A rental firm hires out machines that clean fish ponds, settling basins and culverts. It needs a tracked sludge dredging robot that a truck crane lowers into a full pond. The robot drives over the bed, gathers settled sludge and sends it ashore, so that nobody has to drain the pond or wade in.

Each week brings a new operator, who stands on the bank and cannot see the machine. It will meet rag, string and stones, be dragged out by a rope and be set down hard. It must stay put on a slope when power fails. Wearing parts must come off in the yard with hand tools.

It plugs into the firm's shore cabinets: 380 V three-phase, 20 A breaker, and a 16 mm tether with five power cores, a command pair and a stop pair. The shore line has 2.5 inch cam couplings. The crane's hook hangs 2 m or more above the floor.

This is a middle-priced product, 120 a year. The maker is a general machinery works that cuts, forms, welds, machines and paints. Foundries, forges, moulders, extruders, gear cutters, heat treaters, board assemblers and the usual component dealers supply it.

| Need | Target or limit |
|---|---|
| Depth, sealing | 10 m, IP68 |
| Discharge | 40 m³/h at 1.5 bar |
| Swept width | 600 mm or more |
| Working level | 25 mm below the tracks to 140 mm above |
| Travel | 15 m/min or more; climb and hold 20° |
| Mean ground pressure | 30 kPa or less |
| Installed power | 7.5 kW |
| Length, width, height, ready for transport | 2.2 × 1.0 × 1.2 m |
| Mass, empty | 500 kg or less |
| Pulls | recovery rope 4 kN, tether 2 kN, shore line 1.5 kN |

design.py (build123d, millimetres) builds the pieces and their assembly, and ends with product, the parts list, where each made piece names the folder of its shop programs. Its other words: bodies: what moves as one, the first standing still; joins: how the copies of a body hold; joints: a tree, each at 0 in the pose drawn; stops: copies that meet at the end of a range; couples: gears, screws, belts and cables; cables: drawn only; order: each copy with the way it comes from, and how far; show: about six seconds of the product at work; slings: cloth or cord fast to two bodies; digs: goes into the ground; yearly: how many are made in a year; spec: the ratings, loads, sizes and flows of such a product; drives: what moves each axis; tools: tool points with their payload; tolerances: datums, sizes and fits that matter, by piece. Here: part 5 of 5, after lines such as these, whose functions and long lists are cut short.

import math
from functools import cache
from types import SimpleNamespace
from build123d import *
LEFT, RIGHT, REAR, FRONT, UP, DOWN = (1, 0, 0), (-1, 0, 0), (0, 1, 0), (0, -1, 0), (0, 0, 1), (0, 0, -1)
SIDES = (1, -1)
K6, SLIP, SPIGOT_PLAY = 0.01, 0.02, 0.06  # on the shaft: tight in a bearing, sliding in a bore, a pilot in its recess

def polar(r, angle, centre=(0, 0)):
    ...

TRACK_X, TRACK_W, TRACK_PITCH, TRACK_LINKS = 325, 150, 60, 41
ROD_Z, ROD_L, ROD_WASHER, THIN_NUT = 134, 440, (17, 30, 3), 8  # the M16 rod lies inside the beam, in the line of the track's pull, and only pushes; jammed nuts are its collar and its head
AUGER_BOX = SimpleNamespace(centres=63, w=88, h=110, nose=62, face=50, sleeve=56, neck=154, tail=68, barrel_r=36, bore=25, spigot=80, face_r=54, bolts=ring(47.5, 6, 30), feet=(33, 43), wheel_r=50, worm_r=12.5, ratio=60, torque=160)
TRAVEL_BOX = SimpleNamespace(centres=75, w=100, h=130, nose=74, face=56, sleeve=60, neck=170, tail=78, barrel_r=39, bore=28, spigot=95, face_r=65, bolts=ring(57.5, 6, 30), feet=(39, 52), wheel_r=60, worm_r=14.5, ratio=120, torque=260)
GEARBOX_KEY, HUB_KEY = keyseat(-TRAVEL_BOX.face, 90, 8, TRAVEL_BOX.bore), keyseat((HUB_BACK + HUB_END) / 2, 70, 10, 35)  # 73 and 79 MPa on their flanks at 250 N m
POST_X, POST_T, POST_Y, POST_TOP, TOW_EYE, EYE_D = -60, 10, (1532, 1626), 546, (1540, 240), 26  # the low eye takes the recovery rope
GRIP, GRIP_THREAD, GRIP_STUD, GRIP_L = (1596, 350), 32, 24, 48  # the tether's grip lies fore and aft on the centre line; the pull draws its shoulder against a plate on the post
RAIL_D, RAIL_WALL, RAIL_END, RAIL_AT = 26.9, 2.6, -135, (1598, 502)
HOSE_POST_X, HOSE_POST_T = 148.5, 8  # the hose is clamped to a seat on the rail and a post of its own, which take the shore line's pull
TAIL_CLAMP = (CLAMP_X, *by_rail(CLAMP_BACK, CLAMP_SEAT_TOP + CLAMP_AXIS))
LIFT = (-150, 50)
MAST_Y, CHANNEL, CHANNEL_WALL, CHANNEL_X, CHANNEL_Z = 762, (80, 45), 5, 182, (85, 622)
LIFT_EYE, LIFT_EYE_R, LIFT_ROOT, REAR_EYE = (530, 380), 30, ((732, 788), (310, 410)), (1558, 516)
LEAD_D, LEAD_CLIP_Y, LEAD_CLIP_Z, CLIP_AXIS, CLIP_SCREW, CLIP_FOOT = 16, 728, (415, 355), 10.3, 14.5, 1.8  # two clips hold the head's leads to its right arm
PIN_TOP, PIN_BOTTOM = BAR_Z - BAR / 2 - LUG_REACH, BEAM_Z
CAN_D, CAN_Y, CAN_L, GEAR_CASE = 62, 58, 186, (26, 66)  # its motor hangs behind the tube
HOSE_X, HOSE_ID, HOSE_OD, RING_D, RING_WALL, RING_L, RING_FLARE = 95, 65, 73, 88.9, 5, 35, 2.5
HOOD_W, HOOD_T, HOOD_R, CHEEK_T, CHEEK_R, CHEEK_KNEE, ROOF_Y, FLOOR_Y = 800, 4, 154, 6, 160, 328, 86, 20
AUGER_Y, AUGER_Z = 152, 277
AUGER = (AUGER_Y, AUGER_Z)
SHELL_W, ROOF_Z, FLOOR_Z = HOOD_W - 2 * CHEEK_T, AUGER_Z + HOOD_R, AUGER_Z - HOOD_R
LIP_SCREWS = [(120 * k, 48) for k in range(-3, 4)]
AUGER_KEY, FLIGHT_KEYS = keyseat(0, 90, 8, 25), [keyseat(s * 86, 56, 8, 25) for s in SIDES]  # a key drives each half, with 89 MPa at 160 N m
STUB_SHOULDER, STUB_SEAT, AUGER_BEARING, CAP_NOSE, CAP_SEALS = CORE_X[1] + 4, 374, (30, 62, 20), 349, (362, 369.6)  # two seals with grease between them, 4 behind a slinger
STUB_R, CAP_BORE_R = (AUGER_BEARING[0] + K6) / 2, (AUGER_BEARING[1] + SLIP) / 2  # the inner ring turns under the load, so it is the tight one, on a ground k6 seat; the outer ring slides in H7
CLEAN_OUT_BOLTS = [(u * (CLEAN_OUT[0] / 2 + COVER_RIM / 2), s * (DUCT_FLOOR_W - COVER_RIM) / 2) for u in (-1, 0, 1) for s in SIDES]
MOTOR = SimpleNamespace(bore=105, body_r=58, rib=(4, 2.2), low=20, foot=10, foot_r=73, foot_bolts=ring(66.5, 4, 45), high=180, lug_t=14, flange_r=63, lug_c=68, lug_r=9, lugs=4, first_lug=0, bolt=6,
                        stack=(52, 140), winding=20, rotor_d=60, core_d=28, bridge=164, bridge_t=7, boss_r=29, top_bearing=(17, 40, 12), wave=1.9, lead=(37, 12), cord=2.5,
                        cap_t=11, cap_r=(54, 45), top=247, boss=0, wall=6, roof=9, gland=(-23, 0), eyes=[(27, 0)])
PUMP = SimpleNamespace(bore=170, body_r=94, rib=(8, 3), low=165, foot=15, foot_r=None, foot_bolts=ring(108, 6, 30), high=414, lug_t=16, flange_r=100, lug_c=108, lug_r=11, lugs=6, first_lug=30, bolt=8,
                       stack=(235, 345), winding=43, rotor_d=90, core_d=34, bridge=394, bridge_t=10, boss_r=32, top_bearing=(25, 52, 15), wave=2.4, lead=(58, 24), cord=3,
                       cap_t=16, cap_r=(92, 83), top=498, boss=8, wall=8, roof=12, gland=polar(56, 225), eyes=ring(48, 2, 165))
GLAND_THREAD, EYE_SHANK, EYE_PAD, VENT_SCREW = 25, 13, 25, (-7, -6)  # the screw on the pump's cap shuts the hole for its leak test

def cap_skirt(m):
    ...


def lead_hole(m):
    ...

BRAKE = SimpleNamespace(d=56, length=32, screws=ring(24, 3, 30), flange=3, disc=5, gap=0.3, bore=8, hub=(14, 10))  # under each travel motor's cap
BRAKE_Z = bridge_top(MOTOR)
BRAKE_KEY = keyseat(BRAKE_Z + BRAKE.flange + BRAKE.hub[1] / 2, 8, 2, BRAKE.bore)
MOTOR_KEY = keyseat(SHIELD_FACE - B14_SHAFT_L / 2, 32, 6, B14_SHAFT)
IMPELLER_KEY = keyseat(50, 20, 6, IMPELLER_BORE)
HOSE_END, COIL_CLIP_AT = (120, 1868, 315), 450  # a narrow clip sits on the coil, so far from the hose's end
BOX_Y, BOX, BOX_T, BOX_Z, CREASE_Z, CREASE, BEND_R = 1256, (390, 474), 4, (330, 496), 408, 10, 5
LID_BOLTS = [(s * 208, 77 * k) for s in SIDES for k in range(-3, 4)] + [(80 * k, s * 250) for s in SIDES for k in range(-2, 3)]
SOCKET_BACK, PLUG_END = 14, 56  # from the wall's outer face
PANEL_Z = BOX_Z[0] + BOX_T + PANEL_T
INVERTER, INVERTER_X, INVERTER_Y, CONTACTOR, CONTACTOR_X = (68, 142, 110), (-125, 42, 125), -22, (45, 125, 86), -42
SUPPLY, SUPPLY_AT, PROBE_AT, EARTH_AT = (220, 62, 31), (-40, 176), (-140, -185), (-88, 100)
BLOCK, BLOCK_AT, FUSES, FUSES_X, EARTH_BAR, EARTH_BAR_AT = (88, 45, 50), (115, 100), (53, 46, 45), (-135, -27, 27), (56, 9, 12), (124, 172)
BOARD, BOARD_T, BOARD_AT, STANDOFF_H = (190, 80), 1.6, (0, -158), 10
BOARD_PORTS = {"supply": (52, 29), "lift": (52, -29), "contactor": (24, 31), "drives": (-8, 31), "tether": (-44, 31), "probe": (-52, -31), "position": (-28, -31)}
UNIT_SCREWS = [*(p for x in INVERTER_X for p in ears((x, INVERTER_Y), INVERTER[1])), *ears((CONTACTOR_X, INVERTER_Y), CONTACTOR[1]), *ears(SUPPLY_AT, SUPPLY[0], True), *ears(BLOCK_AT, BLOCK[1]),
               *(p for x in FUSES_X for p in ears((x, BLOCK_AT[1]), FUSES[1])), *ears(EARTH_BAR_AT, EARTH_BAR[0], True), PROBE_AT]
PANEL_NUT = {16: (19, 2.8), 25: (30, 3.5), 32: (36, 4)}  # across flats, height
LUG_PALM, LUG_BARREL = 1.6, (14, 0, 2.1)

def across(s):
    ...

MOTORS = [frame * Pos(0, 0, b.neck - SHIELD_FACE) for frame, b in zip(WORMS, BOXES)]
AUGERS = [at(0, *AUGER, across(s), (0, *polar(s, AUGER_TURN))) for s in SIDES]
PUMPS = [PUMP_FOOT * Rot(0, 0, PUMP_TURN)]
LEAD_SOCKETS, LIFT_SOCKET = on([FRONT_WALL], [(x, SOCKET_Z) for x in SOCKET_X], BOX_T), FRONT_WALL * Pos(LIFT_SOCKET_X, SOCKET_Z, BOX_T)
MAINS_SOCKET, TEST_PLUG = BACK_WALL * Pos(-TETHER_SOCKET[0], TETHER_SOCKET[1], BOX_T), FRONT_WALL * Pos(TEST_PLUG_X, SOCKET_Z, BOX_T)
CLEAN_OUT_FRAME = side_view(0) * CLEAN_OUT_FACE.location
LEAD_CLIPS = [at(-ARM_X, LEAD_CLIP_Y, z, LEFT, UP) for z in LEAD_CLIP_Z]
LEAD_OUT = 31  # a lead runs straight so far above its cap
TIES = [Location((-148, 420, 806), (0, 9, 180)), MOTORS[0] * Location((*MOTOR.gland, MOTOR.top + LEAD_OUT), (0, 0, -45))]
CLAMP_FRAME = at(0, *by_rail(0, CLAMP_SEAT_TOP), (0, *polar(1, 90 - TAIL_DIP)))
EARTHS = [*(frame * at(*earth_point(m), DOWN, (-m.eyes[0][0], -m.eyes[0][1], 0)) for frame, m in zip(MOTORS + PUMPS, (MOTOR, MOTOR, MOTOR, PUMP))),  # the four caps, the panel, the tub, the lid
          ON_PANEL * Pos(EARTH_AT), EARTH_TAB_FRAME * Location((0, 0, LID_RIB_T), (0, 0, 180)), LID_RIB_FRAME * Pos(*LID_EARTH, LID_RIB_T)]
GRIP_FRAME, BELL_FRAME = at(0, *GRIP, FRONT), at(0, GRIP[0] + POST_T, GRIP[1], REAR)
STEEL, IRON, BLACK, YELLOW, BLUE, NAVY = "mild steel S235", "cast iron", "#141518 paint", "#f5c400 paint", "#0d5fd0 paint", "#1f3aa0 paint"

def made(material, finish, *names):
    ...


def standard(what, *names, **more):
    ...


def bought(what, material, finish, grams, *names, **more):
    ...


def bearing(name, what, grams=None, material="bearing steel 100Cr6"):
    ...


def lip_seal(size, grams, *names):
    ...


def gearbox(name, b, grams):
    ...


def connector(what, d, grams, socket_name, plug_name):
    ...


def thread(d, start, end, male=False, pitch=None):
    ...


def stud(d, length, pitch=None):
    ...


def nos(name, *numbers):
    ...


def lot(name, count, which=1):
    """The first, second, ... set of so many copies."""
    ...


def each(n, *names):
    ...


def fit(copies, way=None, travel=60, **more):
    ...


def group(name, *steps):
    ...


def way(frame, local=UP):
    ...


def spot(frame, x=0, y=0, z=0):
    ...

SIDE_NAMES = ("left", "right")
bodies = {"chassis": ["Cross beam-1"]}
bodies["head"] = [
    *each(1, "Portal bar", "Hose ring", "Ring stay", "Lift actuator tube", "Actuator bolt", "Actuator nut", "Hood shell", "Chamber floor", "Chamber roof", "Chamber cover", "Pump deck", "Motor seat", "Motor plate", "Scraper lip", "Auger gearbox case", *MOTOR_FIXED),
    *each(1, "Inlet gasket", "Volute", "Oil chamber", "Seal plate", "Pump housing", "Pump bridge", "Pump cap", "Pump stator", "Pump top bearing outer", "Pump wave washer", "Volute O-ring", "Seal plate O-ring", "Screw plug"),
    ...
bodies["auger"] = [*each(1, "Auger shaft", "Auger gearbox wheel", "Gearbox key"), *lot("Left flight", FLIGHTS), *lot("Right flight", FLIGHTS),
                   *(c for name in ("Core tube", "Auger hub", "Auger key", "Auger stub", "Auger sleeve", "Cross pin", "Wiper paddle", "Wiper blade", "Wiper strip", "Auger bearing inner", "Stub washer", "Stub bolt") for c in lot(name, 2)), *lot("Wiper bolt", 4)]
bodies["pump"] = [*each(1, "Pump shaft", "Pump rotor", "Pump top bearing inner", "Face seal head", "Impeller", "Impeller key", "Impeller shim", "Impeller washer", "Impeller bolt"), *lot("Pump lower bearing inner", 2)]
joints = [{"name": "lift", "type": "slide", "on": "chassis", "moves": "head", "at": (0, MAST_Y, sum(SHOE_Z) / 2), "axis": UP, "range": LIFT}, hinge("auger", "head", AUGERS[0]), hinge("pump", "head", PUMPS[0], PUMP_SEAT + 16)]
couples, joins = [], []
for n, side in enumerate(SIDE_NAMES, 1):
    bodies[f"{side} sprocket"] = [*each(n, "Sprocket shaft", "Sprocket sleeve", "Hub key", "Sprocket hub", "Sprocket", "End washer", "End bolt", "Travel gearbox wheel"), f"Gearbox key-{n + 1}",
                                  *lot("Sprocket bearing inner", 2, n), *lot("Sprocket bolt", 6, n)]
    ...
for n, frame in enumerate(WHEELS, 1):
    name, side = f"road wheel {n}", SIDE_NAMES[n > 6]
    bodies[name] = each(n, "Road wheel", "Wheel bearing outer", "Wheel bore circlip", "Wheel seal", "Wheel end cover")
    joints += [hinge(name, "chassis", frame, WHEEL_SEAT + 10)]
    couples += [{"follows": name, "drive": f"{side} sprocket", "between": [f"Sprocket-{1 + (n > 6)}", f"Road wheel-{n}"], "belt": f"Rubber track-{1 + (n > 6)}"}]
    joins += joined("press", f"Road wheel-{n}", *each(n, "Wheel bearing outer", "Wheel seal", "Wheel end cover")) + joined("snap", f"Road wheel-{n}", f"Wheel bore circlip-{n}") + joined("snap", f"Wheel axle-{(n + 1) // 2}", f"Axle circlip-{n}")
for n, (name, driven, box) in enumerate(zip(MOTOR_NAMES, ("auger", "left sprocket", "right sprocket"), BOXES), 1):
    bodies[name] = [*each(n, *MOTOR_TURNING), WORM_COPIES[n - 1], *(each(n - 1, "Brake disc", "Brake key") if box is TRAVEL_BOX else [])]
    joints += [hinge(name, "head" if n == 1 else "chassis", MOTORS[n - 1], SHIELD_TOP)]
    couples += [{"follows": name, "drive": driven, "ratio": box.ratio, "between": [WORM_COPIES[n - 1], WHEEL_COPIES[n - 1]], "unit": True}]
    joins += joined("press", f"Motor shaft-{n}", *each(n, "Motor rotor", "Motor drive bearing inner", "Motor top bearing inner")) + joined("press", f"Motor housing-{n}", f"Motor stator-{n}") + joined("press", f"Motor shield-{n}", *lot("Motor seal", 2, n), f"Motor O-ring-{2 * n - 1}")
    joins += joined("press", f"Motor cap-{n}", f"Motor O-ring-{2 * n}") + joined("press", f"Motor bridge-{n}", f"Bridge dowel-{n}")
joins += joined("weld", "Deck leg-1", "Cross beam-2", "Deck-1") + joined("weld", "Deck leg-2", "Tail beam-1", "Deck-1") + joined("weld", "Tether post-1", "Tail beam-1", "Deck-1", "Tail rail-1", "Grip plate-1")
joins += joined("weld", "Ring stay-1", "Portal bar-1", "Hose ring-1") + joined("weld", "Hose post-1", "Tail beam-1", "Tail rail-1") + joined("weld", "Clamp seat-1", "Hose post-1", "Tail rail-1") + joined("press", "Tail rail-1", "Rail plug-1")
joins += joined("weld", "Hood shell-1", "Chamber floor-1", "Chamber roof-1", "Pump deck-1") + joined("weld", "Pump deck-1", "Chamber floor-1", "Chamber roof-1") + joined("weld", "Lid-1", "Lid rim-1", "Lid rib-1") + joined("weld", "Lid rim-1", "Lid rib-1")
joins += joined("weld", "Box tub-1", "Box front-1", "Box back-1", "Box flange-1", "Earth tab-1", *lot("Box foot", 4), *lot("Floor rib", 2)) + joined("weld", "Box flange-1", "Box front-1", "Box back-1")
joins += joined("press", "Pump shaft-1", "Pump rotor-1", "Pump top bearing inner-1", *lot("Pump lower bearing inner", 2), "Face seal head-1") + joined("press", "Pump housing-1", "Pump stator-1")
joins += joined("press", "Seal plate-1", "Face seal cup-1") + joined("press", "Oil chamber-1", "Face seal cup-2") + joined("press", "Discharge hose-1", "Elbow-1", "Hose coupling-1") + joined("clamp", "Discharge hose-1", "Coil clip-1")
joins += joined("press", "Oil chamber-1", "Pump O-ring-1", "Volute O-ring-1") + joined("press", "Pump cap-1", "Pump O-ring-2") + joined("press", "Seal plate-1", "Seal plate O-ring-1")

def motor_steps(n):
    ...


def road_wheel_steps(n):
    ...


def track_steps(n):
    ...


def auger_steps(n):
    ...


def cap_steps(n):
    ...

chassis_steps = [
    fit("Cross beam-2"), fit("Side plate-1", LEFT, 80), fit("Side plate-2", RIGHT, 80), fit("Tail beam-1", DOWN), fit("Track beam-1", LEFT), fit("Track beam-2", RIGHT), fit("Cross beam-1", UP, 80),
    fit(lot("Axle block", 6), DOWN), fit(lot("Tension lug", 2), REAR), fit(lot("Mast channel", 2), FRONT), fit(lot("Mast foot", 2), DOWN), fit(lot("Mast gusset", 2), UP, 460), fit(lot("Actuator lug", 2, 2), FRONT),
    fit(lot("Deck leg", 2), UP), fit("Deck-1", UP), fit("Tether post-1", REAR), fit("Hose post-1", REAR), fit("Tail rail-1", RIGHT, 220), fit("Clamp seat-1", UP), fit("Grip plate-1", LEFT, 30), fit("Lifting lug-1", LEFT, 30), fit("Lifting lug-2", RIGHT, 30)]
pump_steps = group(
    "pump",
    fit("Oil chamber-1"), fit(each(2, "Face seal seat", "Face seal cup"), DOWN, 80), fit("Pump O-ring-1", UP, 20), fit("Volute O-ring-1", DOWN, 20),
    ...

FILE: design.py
head_steps = group(
    "head",
    fit("Hood shell-1"), fit("Hood cheek-1", LEFT), fit("Hood cheek-2", RIGHT), fit(lot("Head arm", 2), REAR, 120), fit("Pump deck-1", REAR, 80), fit("Chamber roof-1", REAR, 80), fit(lot("Chamber side", 2), REAR, 120),
    fit(lot("Chamber wing", 2), REAR, 80), fit("Chamber floor-1", REAR, 80), fit("Motor seat-1", UP),
    fit("Chamber cover-1", way(CLEAN_OUT_FRAME), 30), fit(lot("Cover bolt", len(CLEAN_OUT_BOLTS)), way(CLEAN_OUT_FRAME), 20),
    fit("Scraper lip-1", DOWN), fit(lot("Lip screw", len(LIP_SCREWS)), UP, 20),
    group("augers", fit(each(1, "Auger gearbox case", "Auger gearbox wheel", "Auger gearbox worm")), fit("Flange O-ring-1", UP, 10), group("auger shaft", fit("Auger shaft-1"), fit("Gearbox key-1", way(AUGERS[0], LEFT), 20)), fit("@auger shaft", LEFT, 210),
          *auger_steps(1), *auger_steps(2)),
    fit("@augers", path=[(0, -14, 0), (0, 0, -5), (0, -320, 0)]), *cap_steps(1), *cap_steps(2),
    group("auger drive", motor_steps(1), fit("@auger motor"), fit("Motor plate-1", DOWN, 60), fit(lot("Mount screw", 4), DOWN, 25)), fit("@auger drive", UP, 70), fit(lot("Wing bolt", 4), UP, 30),
    fit(nos("Auger motor bolt", 1, 2), path=[(0, 0, -31), (0, 150, 0), (0, 0, 100)]), fit(nos("Auger motor bolt", 3, 4), path=[(0, 0, -31), (0, -200, 0)]),
    fit(lot("Roof bolt", 2), UP, 35), fit(lot("Roof nut", 2), path=[(0, 0, -16), (0, -150, 0)]),
    group("portal", fit("Portal bar-1"), fit("Portal post-1", LEFT), fit("Portal post-2", RIGHT), fit(lot("Actuator lug", 2), DOWN), fit("Ring stay-1", UP), fit("Hose ring-1", UP),
          *(step for n, s in enumerate(SIDES, 1) for step in (fit(lot("Post sleeve", 3, n) + lot("Shoe peg", 2, n), across(s), 50), fit(lot("Shoe shim", 2, n), across(s), 15), fit(lot("Slide shoe", 2, n), across(s), 40)))), fit("@portal", REAR, 80),
    fit(each(1, "Lift actuator tube", "Lift actuator rod"), REAR, 80), fit("Actuator bolt-1", path=[(65, 0, 0), (0, 80, 0)]), fit("Actuator nut-1", path=[(-22, 0, 0), (0, 80, 0)]),
    *(step for n, s in enumerate(SIDES, 1) for step in (fit(lot("Arm bolt", 3, n), across(s), 75), fit(lot("Arm nut", 3, n), across(-s), 20))),
    fit("Inlet gasket-1", UP, 20), fit(lot("Foot spacer", 3), UP, 20), pump_steps, fit("@pump", path=[(0, 0, 30), (0, -12, 0), (0, 0, 500)]), fit(lot("Pump foot bolt", 3), UP, 60),
    fit(lot("Lead clip", 2), LEFT, 30), fit(lot("Lead clip screw", 2), LEFT, 15), fit(lot("Cable tie", 2), in_place="tied"))
box_steps = group(
    "box",
    fit("Box tub-1"), fit("Box front-1", FRONT), fit("Box back-1", REAR), fit(lot("Box foot", 4) + lot("Floor rib", 2), DOWN, 45), fit("Earth tab-1", UP), fit("Box flange-1", UP),
    fit([*lot("Lead socket", 4), "Lift socket-1", "Screw plug-2"], FRONT, 20), fit("Tether connector-1", REAR, 20), fit(lot("Gland nut", 4) + lot("Small gland nut", 2), REAR, 15), fit("Connector nut-1", FRONT, 15),
    fit("Panel-1", UP, 190), fit(lot("Panel screw", 4), UP, 25),
    fit("Earth lug-5", UP, 170), fit("Earth screw-5", UP, 20), *(fit(c, path=[(0, 20, 0), (-30, 0, 0), (0, 0, 80)]) for c in each(6, "Earth lug", "Earth screw")),
    fit([*lot("Inverter", 3), *lot("Branch fuses", 3), *each(1, "Pump contactor", "Power supply", "Terminal strip", "Earth bar", "Leak probe")], UP, 190), fit(lot("Unit screw", len(UNIT_SCREWS)), UP, 20),
    fit(lot("Standoff", 4), UP, 15), fit("Control board-1", UP, 170), fit(lot("Board screw", 4), UP, 15))
order = [
    *chassis_steps, fit(lot("Wheel axle", 3), LEFT, 110), fit(lot("Wheel axle", 3, 2), RIGHT, 110), fit(lot("Axle set screw", 6), REAR, 20), *(step for n in range(1, 13) for step in road_wheel_steps(n)), *track_steps(1), *track_steps(2),
    box_steps, fit("@box", UP), fit(lot("Box bolt", 4), DOWN, 30), fit("Tether grip-1", FRONT, 30), fit("Tether bell-1", REAR, 30), fit("Tether plug-1", REAR, 20), fit("Rail plug-1", RIGHT, 20),
    head_steps, fit("@head", UP, 520), fit(lot("Stop nut", 2), UP, 200), fit("Stop screw-1", LEFT, 25), fit("Stop screw-2", RIGHT, 25),
    fit("Actuator bolt-2", path=[(65, 0, 0), (0, 0, -100)]), fit("Actuator nut-2", path=[(-22, 0, 0), (0, 0, -100)]),
    fit([*lot("Lead plug", 4), "Lift plug-1"], FRONT, 20), fit("Lid gasket-1", UP, 20), fit(lot("Lid spacer", len(LID_BOLTS)), UP, 10),
    group("lid", fit("Lid rim-1"), fit("Lid-1", UP), fit("Lid rib-1", DOWN), fit("Earth lug-7", REAR, 10), fit("Earth screw-7", REAR, 12)), fit("@lid", UP), fit(lot("Lid bolt", len(LID_BOLTS)), UP, 30),
    fit("Hose clip-1", UP, 80), fit("Hose clamp-1", way(CLAMP_FRAME)), fit("Discharge hose-1", in_place="threaded"), fit("Hose clamp-2", way(CLAMP_FRAME)), fit(lot("Clamp bolt", 2), way(CLAMP_FRAME), 110),
    fit("Coil clip-1", along="Discharge hose-1"), fit("Hose clip-2", DOWN, 32), fit("Hose coupling-1", DOWN, 42)]


def cable(d, finish, *points):
    return {"d": d, "finish": finish, "through": [list(p) for p in points]}


def run(body, *points):
    return [(body, p) for p in points]


def in_cap(body, frame, m):
    """The lead's bared cores, from the winding to the gland."""
    places = ((*lead_hole(m), m.stack[1] + m.winding), (*lead_hole(m), cap_skirt(m) + 24), (*m.gland, m.top - 8))
    return [(body, spot(frame, *p), way(frame)) for p in places]


def out_of_cap(body, frame, m):
    return [(body, spot(frame, *m.gland, m.top + z), way(frame)) for z in (-8, LEAD_OUT)]


def at_lug(body, frame):
    return (body, spot(frame, *LUG_BARREL), way(frame, LEFT))


def into_plug(frame):
    return ("chassis", spot(frame, z=PLUG_END), way(frame, DOWN))


def behind(frame, x=0):
    return ("chassis", spot(frame, x, z=-SOCKET_BACK), way(frame, DOWN))


def in_clip(n):
    return ("head", spot(LEAD_CLIPS[n], z=CLIP_AXIS), REAR)


def in_box(x, y, z, heading=None):
    return ("chassis", (x, BOX_Y + y, PANEL_Z + z), *([heading] if heading else []))


def on_board(port, heading=DOWN):
    return in_box(BOARD_AT[0] + BOARD_PORTS[port][0], BOARD_AT[1] + BOARD_PORTS[port][1], STANDOFF_H + BOARD_T, heading)


def on_block(way_out, row, heading=UP):
    return in_box(BLOCK_AT[0] + 14 * way_out - 35, BLOCK_AT[1] + 12 * row, BLOCK[2], heading)


def on_fuses(n, row, heading):
    return in_box(FUSES_X[n], BLOCK_AT[1] + 14 * row, FUSES[2], heading)


def on_earth_bar(way_in):
    return in_box(EARTH_BAR_AT[0] + 6 * way_in - 24, EARTH_BAR_AT[1], EARTH_BAR[2], DOWN)


RED, GREY, EARTH, INVERTER_FRONT, INVERTER_BACK = "#e01b24 plastic", "grey plastic", "yellow plastic", INVERTER_Y - INVERTER[1] / 2, INVERTER_Y + INVERTER[1] / 2
CONTACTOR_FRONT, CONTACTOR_BACK = INVERTER_Y - CONTACTOR[1] / 2, INVERTER_Y + CONTACTOR[1] / 2
MACHINES = list(zip(("head", "chassis", "chassis", "head"), MOTORS + PUMPS, (MOTOR, MOTOR, MOTOR, PUMP)))
RIGHT_LEAD, PUMP_LEAD, AUGER_LEAD, LEFT_LEAD = LEAD_SOCKETS
# Rails
#   380 V, 3 phases, N and earth, 19 A: from the shore cabinet (isolator, 20 A breaker, 30 mA trip) by the tether, 5 x 2.5 mm2 and two pairs, through the post's grip to the socket in the box's back;
#     there the phases and N go to the four bars of the terminal strip, earth to the earth bar, and both pairs straight to the board
#   24 V, 14.6 A: from the power supply, on one phase and N, to the board; the lift's share has a 10 A fuse, the control's 1.1 A a 2 A fuse; a diode and 1000 uF hold up the logic and the relay coils;  5 V, 0.1 A: from the board's regulator
#   earth: a way of its own on the earth bar for the tether, the panel, the tub, the lid, the supply and each of the four leads, whose earth core ends on a screw in its motor's cap
# Loads
#   pump motor, 8.2 A: the contactor and its overload relay, by a red lead 4 x 2.5 mm2; two more cores put its winding switch in series with the contactor's coil
#   auger motor and the two travel motors, 2.6 A each: 6 A fuses and an inverter each, by a red lead 4 x 1.5 mm2; two more cores take the winding switch to the inverter's fault input
#   a jammed auger trips its inverter's torque limit, which backs it off a turn and starts again
#   travel brakes, 24 V 0.35 A each: from the safe-torque-off line through the inverter's brake relay, by two more cores of the lead; their springs put them on at every stop and loss of power
#   lift actuator, 24 V 9 A, with its own end switches: the board's two reversing relays, and a transistor that ramps the current up and cuts it at 11 A, by a lead 2 x 1.5 mm2
#   lift position: three more cores bring its potentiometer to the board, which stops the lip on the tracks' plane; it digs below that only on command
#   contactor coil, 24 V 0.2 A, and the inverters' safe-torque-off inputs: a relay each on the board;  leak probe: an input of the board
#   commands: the tether's RS-485 pair, to the board and on to the three inverters
#   stop button, ashore: it drops the shore contactor, and opens the tether's second pair, which feeds all four relay coils
# The leads rise straight out of their glands and bow over on a radius of three diameters
# Each lead of the head hangs in a loop so long that it flexes on 3.5 diameters or more through the whole lift
# A lead of several cores is drawn as one, to one face of its unit
cables = [
    *(cable(6, GREY, *in_cap(*machine)) for machine in MACHINES),
    *(cable(2.6, GREY, ("chassis", spot(f, -18, 8, BRAKE_Z + BRAKE.length), way(f)), ("chassis", spot(f, MOTOR.gland[0], 5, MOTOR.top - 8), way(f))) for f in MOTORS[1:]),
    cable(LEAD_D, RED, *out_of_cap(*MACHINES[3]), *run("head", (-48, 416, 948), (-83, 418, 962), (-117, 419, 948), (-132, 420, 914)), ("head", spot(TIES[0]), way(TIES[0], DOWN)),
          *run("head", (-157, 421, 738), (-144, 426, 672), (-133, 452, 590), (-128, 550, 495), (-107, 660, 428)), in_clip(0),
          *run("chassis", (-106, 779, 394), (-106, 802, 344), (-105, 797, 291), (-99, 821, 242), (-86, 872, 229), (-73, 914, 258), (-66, 921, 311), (-69, 897, 365), (-74, 911, 426)), into_plug(PUMP_LEAD)),
    cable(LEAD_D, RED, *out_of_cap(*MACHINES[0]), *run("head", (-24, 211, 752), (-42, 241, 766), (-80, 305, 760), (-116, 364, 745), (-138, 396, 706), (-139, 408, 650), (-134, 430, 580), (-134, 476, 520), (-127, 555, 460), (-104, 660, 378)), in_clip(1),
          *run("chassis", (-90, 788, 332), (-62, 812, 262), (-45, 864, 238), (-36, 902, 300), (-33, 914, 412)), into_plug(AUGER_LEAD)),
    cable(LEAD_D, RED, *out_of_cap(*MACHINES[1]), *run("chassis", (124, 836, 322), (92, 862, 410)), into_plug(LEFT_LEAD)),
    cable(LEAD_D, RED, *out_of_cap(*MACHINES[2]), *run("chassis", (-136, 836, 322), (-126, 862, 410)), into_plug(RIGHT_LEAD)),
    cable(9, "black rubber", ("head", (0, MAST_Y + CAN_Y, PIN_TOP - CAN_L), DOWN), *run("head", (2, 824, 430)), *run("chassis", (6, 846, 350), (10, 894, 350), (10, 918, 425)), into_plug(LIFT_SOCKET)),
    cable(LEAD_D, "black rubber", *(("chassis", spot(GRIP_FRAME, z=z), FRONT) for z in (-GRIP_STUD, GRIP_L)), *run("chassis", (18, 1511, 353), (62, 1497, 362), (108, 1512, 376), (128, 1552, 392), (114, 1592, 408), (76, 1608, 422), (36, 1592, 433)), into_plug(MAINS_SOCKET)),
    cable(10, GREY, behind(PUMP_LEAD), in_box(CONTACTOR_X, CONTACTOR_FRONT, 66, REAR)),
    *(cable(10, GREY, behind(lead), in_box(x, INVERTER_FRONT, 100, REAR)) for lead, x in zip((RIGHT_LEAD, AUGER_LEAD, LEFT_LEAD), INVERTER_X)),
    cable(5, GREY, behind(LIFT_SOCKET, 3), on_board("lift")), cable(3, GREY, behind(LIFT_SOCKET, -3), on_board("position")),
    cable(10, GREY, behind(MAINS_SOCKET), in_box(60, 160, 112), in_box(130, 122, 108), on_block(5, 1, DOWN)),
    cable(5, GREY, behind(MAINS_SOCKET, 9), in_box(0, 130, 128), in_box(-6, -60, 132), in_box(-38, -118, 70), on_board("tether")),
    *(cable(6, GREY, on_block(n, 1), in_box(56, 114, 96 - 8 * n, RIGHT), on_fuses(n, 1, DOWN)) for n in range(3)),
    *(cable(6, GREY, on_fuses(n, -1, UP), in_box(x, INVERTER_BACK, 70 + 14 * n, FRONT)) for n, x in enumerate(INVERTER_X)),
    cable(6, GREY, on_block(1, -1), in_box(30, 72, 112, RIGHT), in_box(CONTACTOR_X, CONTACTOR_BACK, 66, FRONT)),
    cable(5, GREY, on_block(3, 1), in_box(92, 144, 76), in_box(56, SUPPLY_AT[1], SUPPLY[2], DOWN)),
    *(cable(3, EARTH, at_lug(body, lug), (body, spot(frame, m.gland[0] + 5, m.gland[1], m.top - 8), way(frame))) for (body, frame, m), lug in zip(MACHINES, EARTHS)),
    cable(3, EARTH, behind(MAINS_SOCKET, -9), in_box(84, 186, 66), on_earth_bar(0)),
    cable(3, EARTH, at_lug("chassis", EARTHS[4]), in_box(-62, 122, 30), in_box(40, 140, 52, LEFT), on_earth_bar(1)),
    cable(3, EARTH, at_lug("chassis", EARTHS[5]), in_box(146, 130, 90), on_earth_bar(8)),
    cable(3, EARTH, at_lug("chassis", EARTHS[6]), in_box(-60, 70, 150), in_box(-40, 170, 140), in_box(100, 150, 130), on_earth_bar(7)),  # long enough to lay the lid aside
    cable(5, RED, in_box(-10, SUPPLY_AT[1] - 20, SUPPLY[2], UP), in_box(-4, 100, 62, FRONT), in_box(-6, 30, 40, FRONT), in_box(-6, -80, 40, FRONT), in_box(24, -112, 50, LEFT), on_board("supply")),
    cable(4, GREY, in_box(CONTACTOR_X + 10, CONTACTOR_FRONT, 40, FRONT), in_box(-8, -116, 52), on_board("contactor")),
    *(cable(4, GREY, in_box(x, INVERTER_FRONT, z, FRONT), on_board("drives")) for x, z in zip(INVERTER_X, (64, 70, 76))),
    cable(3, GREY, in_box(PROBE_AT[0] + 16, PROBE_AT[1], 10, UP), in_box(-90, -187, 40, LEFT), on_board("probe")),
]

ACTUATOR = "linear actuator 24 V 9 A, 6000 N push and pull, 10 mm/s, stroke 210, self-locking, adjustable end switches, position potentiometer, IP68"
SMALL_MOTOR = "frameless induction motor 1.1 kW, 2 poles, 380 V, 2.6 A, 3.75 N m at 2800 rpm, stack 105 x 88, with thermal switch"
SPRING_BRAKE = f"spring-applied brake 1 N m, 24 V 8 W, bore {BRAKE.bore}, {BRAKE.d} x {BRAKE.length} with its friction flange"
product = {
    "name": "Tracked sludge dredging robot",
    "yearly": 120,
    "pieces": {
        **made(STEEL, BLACK, "Cross beam", "Tail beam", "Side plate", "Track beam", "Axle block", "Tension lug", "Deck leg", "Deck", "Tether post", "Hose post", "Tail rail", "Clamp seat", "Mast channel", "Mast foot", "Mast gusset", "Lifting lug", "Actuator lug",
               "Fork plate", "Fork yoke", "Fork stem", "Stem nut", "Nut bar", "Portal post", "Portal bar", "Shoe peg", "Post sleeve", "Hose ring", "Ring stay", "Hood shell", "Hood cheek", "Head arm", "Chamber floor", "Chamber side", "Chamber roof", "Chamber cover",
               "Chamber wing", "Pump deck", "Motor seat", "Motor plate", "Core tube", "Auger hub", "Left flight", "Right flight", "Wiper paddle", "Wiper strip", "End washer", "Grip plate"),
        **made(STEEL, YELLOW, "Box tub", "Box front", "Box back", "Box flange", "Box foot", "Floor rib", "Earth tab", "Lid rim", "Lid", "Lid rib", "Bearing cap", "Cap cover"),
        **made("wear steel 450 HB", BLACK, "Scraper lip", "Sprocket"),
        **made("steel C45", BLACK, "Sprocket hub", "Cartridge"),
        **made("stainless steel 420", "stainless steel", "Wheel axle", "Idler axle", "Idler sleeve", "Sprocket shaft", "Sprocket sleeve", "Auger shaft", "Auger sleeve", "Motor shaft", "Pump shaft"),
        **made("stainless steel 304", "stainless steel", "Auger stub"),
        **made(IRON, "#22262e paint", "Road wheel", "Idler", "Impeller", "Seal plate"),
        **made(IRON, NAVY, "Motor housing", "Motor shield", "Motor cap"),
        **made(IRON, BLUE, "Volute", "Oil chamber", "Pump housing", "Pump cap", "Elbow"),
        **made("aluminium 6061-T6", "aluminium", "Motor bridge", "Pump bridge"),
        **made("aluminium 6061-T6", "black anodised aluminium", "Tether bell"),
        **made("aluminium 5052-H32", "aluminium", "Panel"),
        **made("acetal (POM)", "black plastic", "Slide shoe"),
        **made("rubber NBR", "black rubber", "Lid gasket", "Inlet gasket", "Outlet gasket", "Wiper blade"),
        **made("FR4", "green", "Control board"),
        **bought(f"endless rubber track belt {TRACK_W} x {TRACK_PITCH} x {TRACK_LINKS}, steel cords and forged cores", "rubber", "#38393b rubber", 15000, "Rubber track"),
        **gearbox("Auger gearbox", AUGER_BOX, (6400, 2200, 1100)), **gearbox("Travel gearbox", TRAVEL_BOX, (7800, 2900, 1300)),
        **bought(SMALL_MOTOR, "electrical steel M400-50A", "copper", 4500, "Motor stator"),
        **bought(SMALL_MOTOR, "electrical steel M400-50A", "steel", 1400, "Motor rotor"),
        **bought(SPRING_BRAKE, STEEL, "zinc steel", 360, "Brake body"), **bought(SPRING_BRAKE, "phenolic laminate", "dark grey", 25, "Brake disc"),
        **bought("frameless induction motor 4 kW, 2 poles, 380 V, 8.2 A, stack 170 x 110, with thermal switch", "electrical steel M400-50A", "copper", 14500, "Pump stator"),
        **bought("frameless induction motor 4 kW, 2 poles, 380 V, 8.2 A, stack 170 x 110, with thermal switch", "electrical steel M400-50A", "steel", 4200, "Pump rotor"),
        **bought(ACTUATOR, "aluminium", BLACK, 5000, "Lift actuator tube"),
        **bought(ACTUATOR, "stainless steel 304", "stainless steel", 800, "Lift actuator rod"),
        **bearing("Wheel bearing", "double-row ball bearing 3204-2RS, 20 x 47 x 20.6", 160), **bearing("Idler bearing", "BEARING 6204"), **bearing("Sprocket bearing", "ball bearing 6007-2RS, 35 x 62 x 14", 155),
        **bearing("Motor drive bearing", "BEARING 6205"), **bearing("Motor top bearing", "BEARING 6203"), **bearing("Pump top bearing", "BEARING 6205"), **bearing("Pump lower bearing", "ball bearing 6206-2Z, 30 x 62 x 16", 200),
        **bearing("Auger bearing", "sealed stainless self-aligning ball bearing S2206-2RS C3, 30 x 62 x 20", 260, "stainless steel 420"),
        **lip_seal("25 x 40 x 7", 12, "Wheel seal", "Motor seal"), **lip_seal("25 x 47 x 7", 17, "Idler seal"), **lip_seal("45 x 62 x 8", 22, "Sprocket seal"), **lip_seal("35 x 52 x 7", 18, "Cartridge seal"),
        **lip_seal("40 x 62 x 7", 25, "Auger seal"),
        **bought("bore end cover seal 47 x 4, nbr on steel", "rubber", "black rubber", 14, "Wheel end cover"),
        **bought("double mechanical face seal 28 x 45, silicon carbide, nitrile bellows", "ceramic", "dark grey", 17, "Face seal seat"),
        **bought("double mechanical face seal 28 x 45, silicon carbide, nitrile bellows", "rubber", "black rubber", 3, "Face seal cup"),
        **bought("double mechanical face seal 28 x 45, silicon carbide, nitrile bellows", "stainless steel 304", "stainless steel", 90, "Face seal head"),
        **standard("ORING 100x2.5", "Motor O-ring", "Seal plate O-ring"), **standard("ORING 164x3", "Pump O-ring"), **standard("ORING 144x3", "Volute O-ring"), **standard("ORING 84x2", "Flange O-ring"), **standard("ORING 58x2", "Cap O-ring"),
        **bought("bore circlip DIN 472 47 x 1.75, groove 49.5 x 1.85", "spring steel", "blackened spring steel", 6.5, "Wheel bore circlip"),
        **bought("bore circlip DIN 472 62 x 2, groove 65 x 2.15", "spring steel", "blackened spring steel", 12, "Cap circlip", "Cartridge circlip"),
        **bought("shaft circlip DIN 471 20 x 1.2, groove 19 x 1.3", "spring steel", "blackened spring steel", 1.3, "Axle circlip"),
        **bought("wave spring washer for bearing 6203, 39.6 x 33.2 x 0.5, 70 N", "spring steel", "bright steel", 1.4, "Motor wave washer", flexible=True),
        **bought("wave spring washer for bearing 6205, 51.6 x 43.5 x 0.6, 100 N", "spring steel", "bright steel", 2.8, "Pump wave washer", flexible=True),
        **{name: {"bought": f"parallel key DIN6885 A {k.width} x {k.high} x {k.length}, steel C45", "material": "steel C45", "finish": "bright steel", "grams": round(0.0075 * k.width * k.high * k.length, 1)}
           for name, k in (("Gearbox key", GEARBOX_KEY), ("Hub key", HUB_KEY), ("Auger key", FLIGHT_KEYS[0]), ("Motor key", MOTOR_KEY), ("Brake key", BRAKE_KEY), ("Impeller key", IMPELLER_KEY))},
        **standard("ISO4017 M6x10", "Cover bolt"), **standard("ISO4017 M6x25", "Motor cap bolt", finish=NAVY), **standard("ISO4017 M8x20", "Lid bolt"), **standard("ISO4017 M8x40", "Pump cap bolt", finish=BLUE), **standard("ISO4017 M8x100", "Clamp bolt"),
        **standard("ISO4017 M10x20", "Wing bolt", "Box bolt"), **standard("ISO4017 M10x25", "Idler bolt", "Roof bolt"), **standard("ISO4017 M10x30", "Sprocket bolt"), **standard("ISO4017 M10x60", "Pump foot bolt"),
        **standard("ISO4017 M10x65", "Arm bolt"), **standard("ISO4017 M12x60", "Actuator bolt"),
        **bought("hexagon bolt M10 x 20, stainless, with locking patch DIN 267-28", "stainless steel 316", "stainless steel", 22, "Impeller bolt", threads=[stud(10, 20)]),

        **bought("hexagon bolt M12 x 30, stainless, with locking patch DIN 267-28", "stainless steel 316", "stainless steel", 40, "End bolt", threads=[stud(12, 30)]),
        **standard("ISO4762 M4x10", "Unit screw"), **standard("ISO4762 M4x8", "Earth screw"), **standard("ISO4762 M6x16", "Panel screw"), **standard("ISO4762 M6x25", "Motor foot screw", finish=NAVY), **standard("ISO4762 M8x20", "Volute bolt", finish=BLUE),
        **standard("ISO4762 M3x40", "Brake screw"), **standard("ISO4762 M5x8", "Lead clip screw"), **standard("ISO4762 M6x20", "Auger motor bolt", "Travel motor bolt", "Mount screw"), **standard("ISO4762 M8x30", "Pump housing bolt", finish=BLUE),
        **standard("ISO4762 M8x16", "Stop screw", "Cap screw"), **standard("ISO4762 M8x45", "Cartridge screw"), **standard("ISO4762 M10x30", "Outlet bolt"), **standard("ISO7380 M8x10", "Lip screw"), **standard("ISO7045 M3x6", "Board screw"),
        **standard("ISO10642 M6x16", "Seal plate screw"), **standard("ISO4026 M8x12", "Axle set screw"), **standard(f"ROD M16x{ROD_L}", "Tension rod"),
        **standard("ISO4017 M12x25", "Stem bolt"), **standard("ISO7089 M12", "Stem washer"), **standard("ISO7089 M16", "Tension washer"), **standard("ISO4017 M6x20", "Wiper bolt", "Stub bolt"), **standard("ISO2338 4x12", "Bridge dowel"),
        **bought("slotted spring pin ISO 8752 8 x 50, heavy duty, stainless", "stainless spring steel 301", "stainless steel", 11.2, "Cross pin"),
        **standard("ISO4035 M16", "Tension nut"), **standard("ISO7040 M12", "Actuator nut"), **standard("ISO7040 M10", "Arm nut", "Roof nut"), **standard("ISO7040 M8", "Stop nut"), **standard("ISO4032 M8", "Pump cap nut", finish=BLUE),
        **bought("shaft end washer GB/T 892 B38, 38 x 5, zinc steel", STEEL, "zinc steel", 43, "Stub washer"),
        **bought("clamping washer DIN6340 M10, 10.5 x 28 x 4, stainless", "stainless steel 304", "stainless steel", 16, "Impeller washer"),
        **bought("shim ring DIN988 22 x 30 x 0.5, stainless", "stainless steel 304", "stainless steel", 1.3, "Impeller shim"), **bought("shim ring DIN988 19 x 26 x 1.5, stainless", "stainless steel 304", "stainless steel", 2.9, "Shoe shim"),
        **bought("heavy washer DIN7349 M10, 10.5 x 25 x 4, stainless", "stainless steel 304", "stainless steel", 13, "Foot spacer"),
        **bought("spacer sleeve 8.4 x 13 x 4, stainless", "stainless steel 304", "stainless steel", 2.4, "Lid spacer"),
        **bought("hexagon sealing bolt M8 x 10, stainless, O-ring under its head", "stainless steel 304", "stainless steel", 10, "Vent screw", threads=[stud(8, 10)]),
        **bought("eye bolt M6, 28 across, 75 kg", "forged steel C15E", NAVY, 25, "Motor eye", threads=[stud(6, EYE_SHANK)]),
        **bought("eye bolt DIN580 M8, 140 kg", "forged steel C15E", BLUE, 50, "Pump eye", threads=[stud(8, EYE_SHANK)]),
        **bought("screw plug DIN908 M16x1.5, with sealing ring", STEEL, "zinc steel", 22, "Screw plug", threads=[stud(16, 12, 1.5)]),
        **bought("brass cable gland M25 x 1.5, cable 10 to 17 mm, IP68", "brass", "nickel-plated", 70, "Cable gland", threads=[stud(25, 8, 1.5)]),
        **connector("4 + 4 poles, 500 V 16 A", 25, (70, 45), "Lead socket", "Lead plug"), **connector("2 + 3 poles, 60 V 15 A", 16, (28, 20), "Lift socket", "Lift plug"),
        **connector("5 + 4 poles, 500 V 25 A", 32, (130, 90), "Tether connector", "Tether plug"),
        **bought("stainless strain-relief cable grip M32 x 1.5, long thread, split cone, for cable 14 to 17 mm, 2 kN", "stainless steel 316", "stainless steel", 380, "Tether grip", threads=[stud(GRIP_THREAD, GRIP_STUD, 1.5)]),
        **bought("ribbed tube end plug for pipe 26.9 x 2.6", "LDPE", "black plastic", 4, "Rail plug"),
        **bought("rubber-lined P-clip 16 x 12, stainless", "stainless steel 304", "stainless steel", 9, "Lead clip"), **bought("cable tie 4.8 wide", "PA6", "white plastic", 0.6, "Cable tie", flexible=True),
        **{name: {"bought": f"hex lock nut M{d}x1.5, {PANEL_NUT[d][0]} across flats, {PANEL_NUT[d][1]} high", "material": "brass", "finish": "nickel", "grams": grams, "threads": [thread(d, (0, 0, 0), (0, 0, PANEL_NUT[d][1]), pitch=1.5)]}
           for name, d, grams in (("Small gland nut", 16, 3.1), ("Gland nut", 25, 9.5), ("Connector nut", 32, 11))},
        **bought("clear spiral hose for slurry, steel wire helix in the wall, 65 x 73, least bend radius 130, 4 bar, 2.7 m", "TPU", "#d9dce3 clear", 2900, "Discharge hose", tube=HOSE_OD),
        **bought("heavy T-bolt hose clip 68 to 73, band 20, stainless", "stainless steel 304", "stainless steel", 95, "Hose clip"), **bought("worm-drive hose clip 60 to 80, band 9, stainless", "stainless steel 304", "stainless steel", 25, "Coil clip"),
        **bought("half of a two-bolt pipe clamp for 73, ribbed bore, aluminium", "aluminium", "aluminium", 290, "Hose clamp"),
        **bought("cam coupling type E, 2.5 inch, hose tail 65", "aluminium", "aluminium", 330, "Hose coupling"),
        **bought("cold-plate frequency inverter 1.1 kW, 380 V, 3.1 A, 150% for a minute, Modbus, safe torque off", "aluminium", "dark grey plastic", 950, "Inverter"),  # they cool through paste and panel into the wetted floor
        **bought("contactor 3 poles, 400 V 12 A, coil 24 V DC, with overload relay 7 to 10 A", "PA6", "light grey plastic", 650, "Pump contactor"),
        **bought("conduction-cooled power supply 24 V 350 W, 14.6 A, input 220 V, fused", "aluminium", "aluminium", 680, "Power supply"),
        **bought("distribution terminal strip, 4 covered bars of 7 ways, 6 mm2, 500 V, 100 A", "PA6", "light grey plastic", 210, "Terminal strip"),
        **bought("fuse holder, 3 poles, with fuses 10 x 38, 6 A gG, 500 V", "PA6", "white plastic", 150, "Branch fuses"), **bought("earth terminal bar, 9 ways, 6 mm2", "brass", "brass", 48, "Earth bar"),
        **bought("leak probe sensor, two contacts", "ABS", "black plastic", 6, "Leak probe"), **bought("bare ring terminal 2.5 mm2, M4", "copper", "tin", 1.2, "Earth lug"),
        **bought("male-female hexagon standoff M3 x 10 + 6, 5.5 across flats, brass", "brass", "brass", 2.2, "Standoff", threads=[thread(3, (0, 0, -0.75), (0, 0, -6), True), thread(3, (0, 0, STANDOFF_H), (0, 0, STANDOFF_H - 6))]),
    },
    "bodies": bodies,
    "joins": joins,
    "joints": joints,
    "couples": couples,
    "stops": [{"joint": "lift", "at": LIFT[0], "between": ["Portal post-1", "Mast foot-1"]}, {"joint": "lift", "at": LIFT[1], "between": ["Slide shoe-2", "Stop nut-1"]}],  # the end switches are set 3 short of both
    "slings": [["Discharge hose-1", "head", "chassis"]],  # its bow between the portal's ring and the tail's clamp gives as the head rises and sinks
    "drives": [
        *({"joint": f"{side} sprocket", "by": each(n, "Motor stator", "Motor rotor"), "rated": 250, "peak": 375, "speed": 140, "brake": True} for n, side in enumerate(SIDE_NAMES, 2)),
        {"joint": "lift", "by": ["Lift actuator rod-1", "Lift actuator tube-1"], "rated": 6000, "peak": 7000, "speed": 10},  # the full head asks 2450, and its shoes 2750 more at a friction of 0.3
        {"joint": "auger", "by": ["Motor stator-1", "Motor rotor-1"], "rated": 160, "peak": 240, "speed": 280},  # 3.75 N m x 60 x 0.72
        {"joint": "pump", "by": ["Pump stator-1", "Pump rotor-1"], "rated": 13, "peak": 28, "speed": 17400}],
    "tools": [{"on": "Scraper lip-1", "at": (0, AUGER_Y, FLOOR_Z), "payload_kg": 75}],  # the 55 litres of sludge that fill the hood
    "digs": ["Scraper lip-1", "Hood shell-1", *lot("Hood cheek", 2)],
    "tolerances": {"Auger stub": {"features": [{"at": (STUB_R, 0, STUB_SEAT + AUGER_BEARING[2] / 2), "size": [-0.002, 0.005], "ra": 0.8}]},  # the upper half of k6
                   "Bearing cap": {"features": [{"at": (CAP_BORE_R, 0, STUB_SEAT + AUGER_BEARING[2] / 2), "size": [-SLIP, 0.01]}]}},  # H7
    "cables": cables,
    "order": order,
    "show": [{"move": {"lift": -115, "auger": 180, "pump": 720}, "seconds": 1.5},
             {"move": {"left sprocket": 150, "right sprocket": 150, "auger": 900, "pump": 2880}, "seconds": 3, "steady": True},
             {"move": {"lift": 45, "left sprocket": 210, "right sprocket": 90, "auger": 1080, "pump": 3600}, "seconds": 1.8}],
    "spec": {"grams": 420000,
             "volts": 380, "watts": 7500, "ip": 68,
             "flows": [{"of": "water", "bar": 1.5, "in": (0, *polar(HOOD_R + 30, -35, AUGER)), "out": (*HOSE_END[:2], HOSE_END[2] - 40), "bore": 30}],
             "loads": [{"joint": "auger", "newton_metres": 160}, {"joint": "left sprocket", "newton_metres": 250}, {"on": "Tether post-1", "newtons": 4000, "way": REAR, "at": (POST_X, *TOW_EYE)},
                       {"on": "Hose post-1", "newtons": 1500, "way": REAR, "at": (HOSE_POST_X, *RAIL_AT)}, {"on": "Clamp seat-1", "newtons": 1500, "way": REAR, "at": TAIL_CLAMP},
                       {"on": "Lifting lug-1", "newtons": 3000, "way": UP, "at": (CHANNEL_X, *LIFT_EYE)},
                       {"on": "Tether post-1", "newtons": 2000, "way": (0, *polar(1, 120)), "at": (POST_X, *REAR_EYE)}, {"on": "Grip plate-1", "newtons": 2000, "way": REAR, "at": (0, *GRIP)},
                       {"in": "Volute-1", "bar": 2}, {"in": "Box tub-1", "bar": 1}]},  # 10 m of water, which presses from outside
}
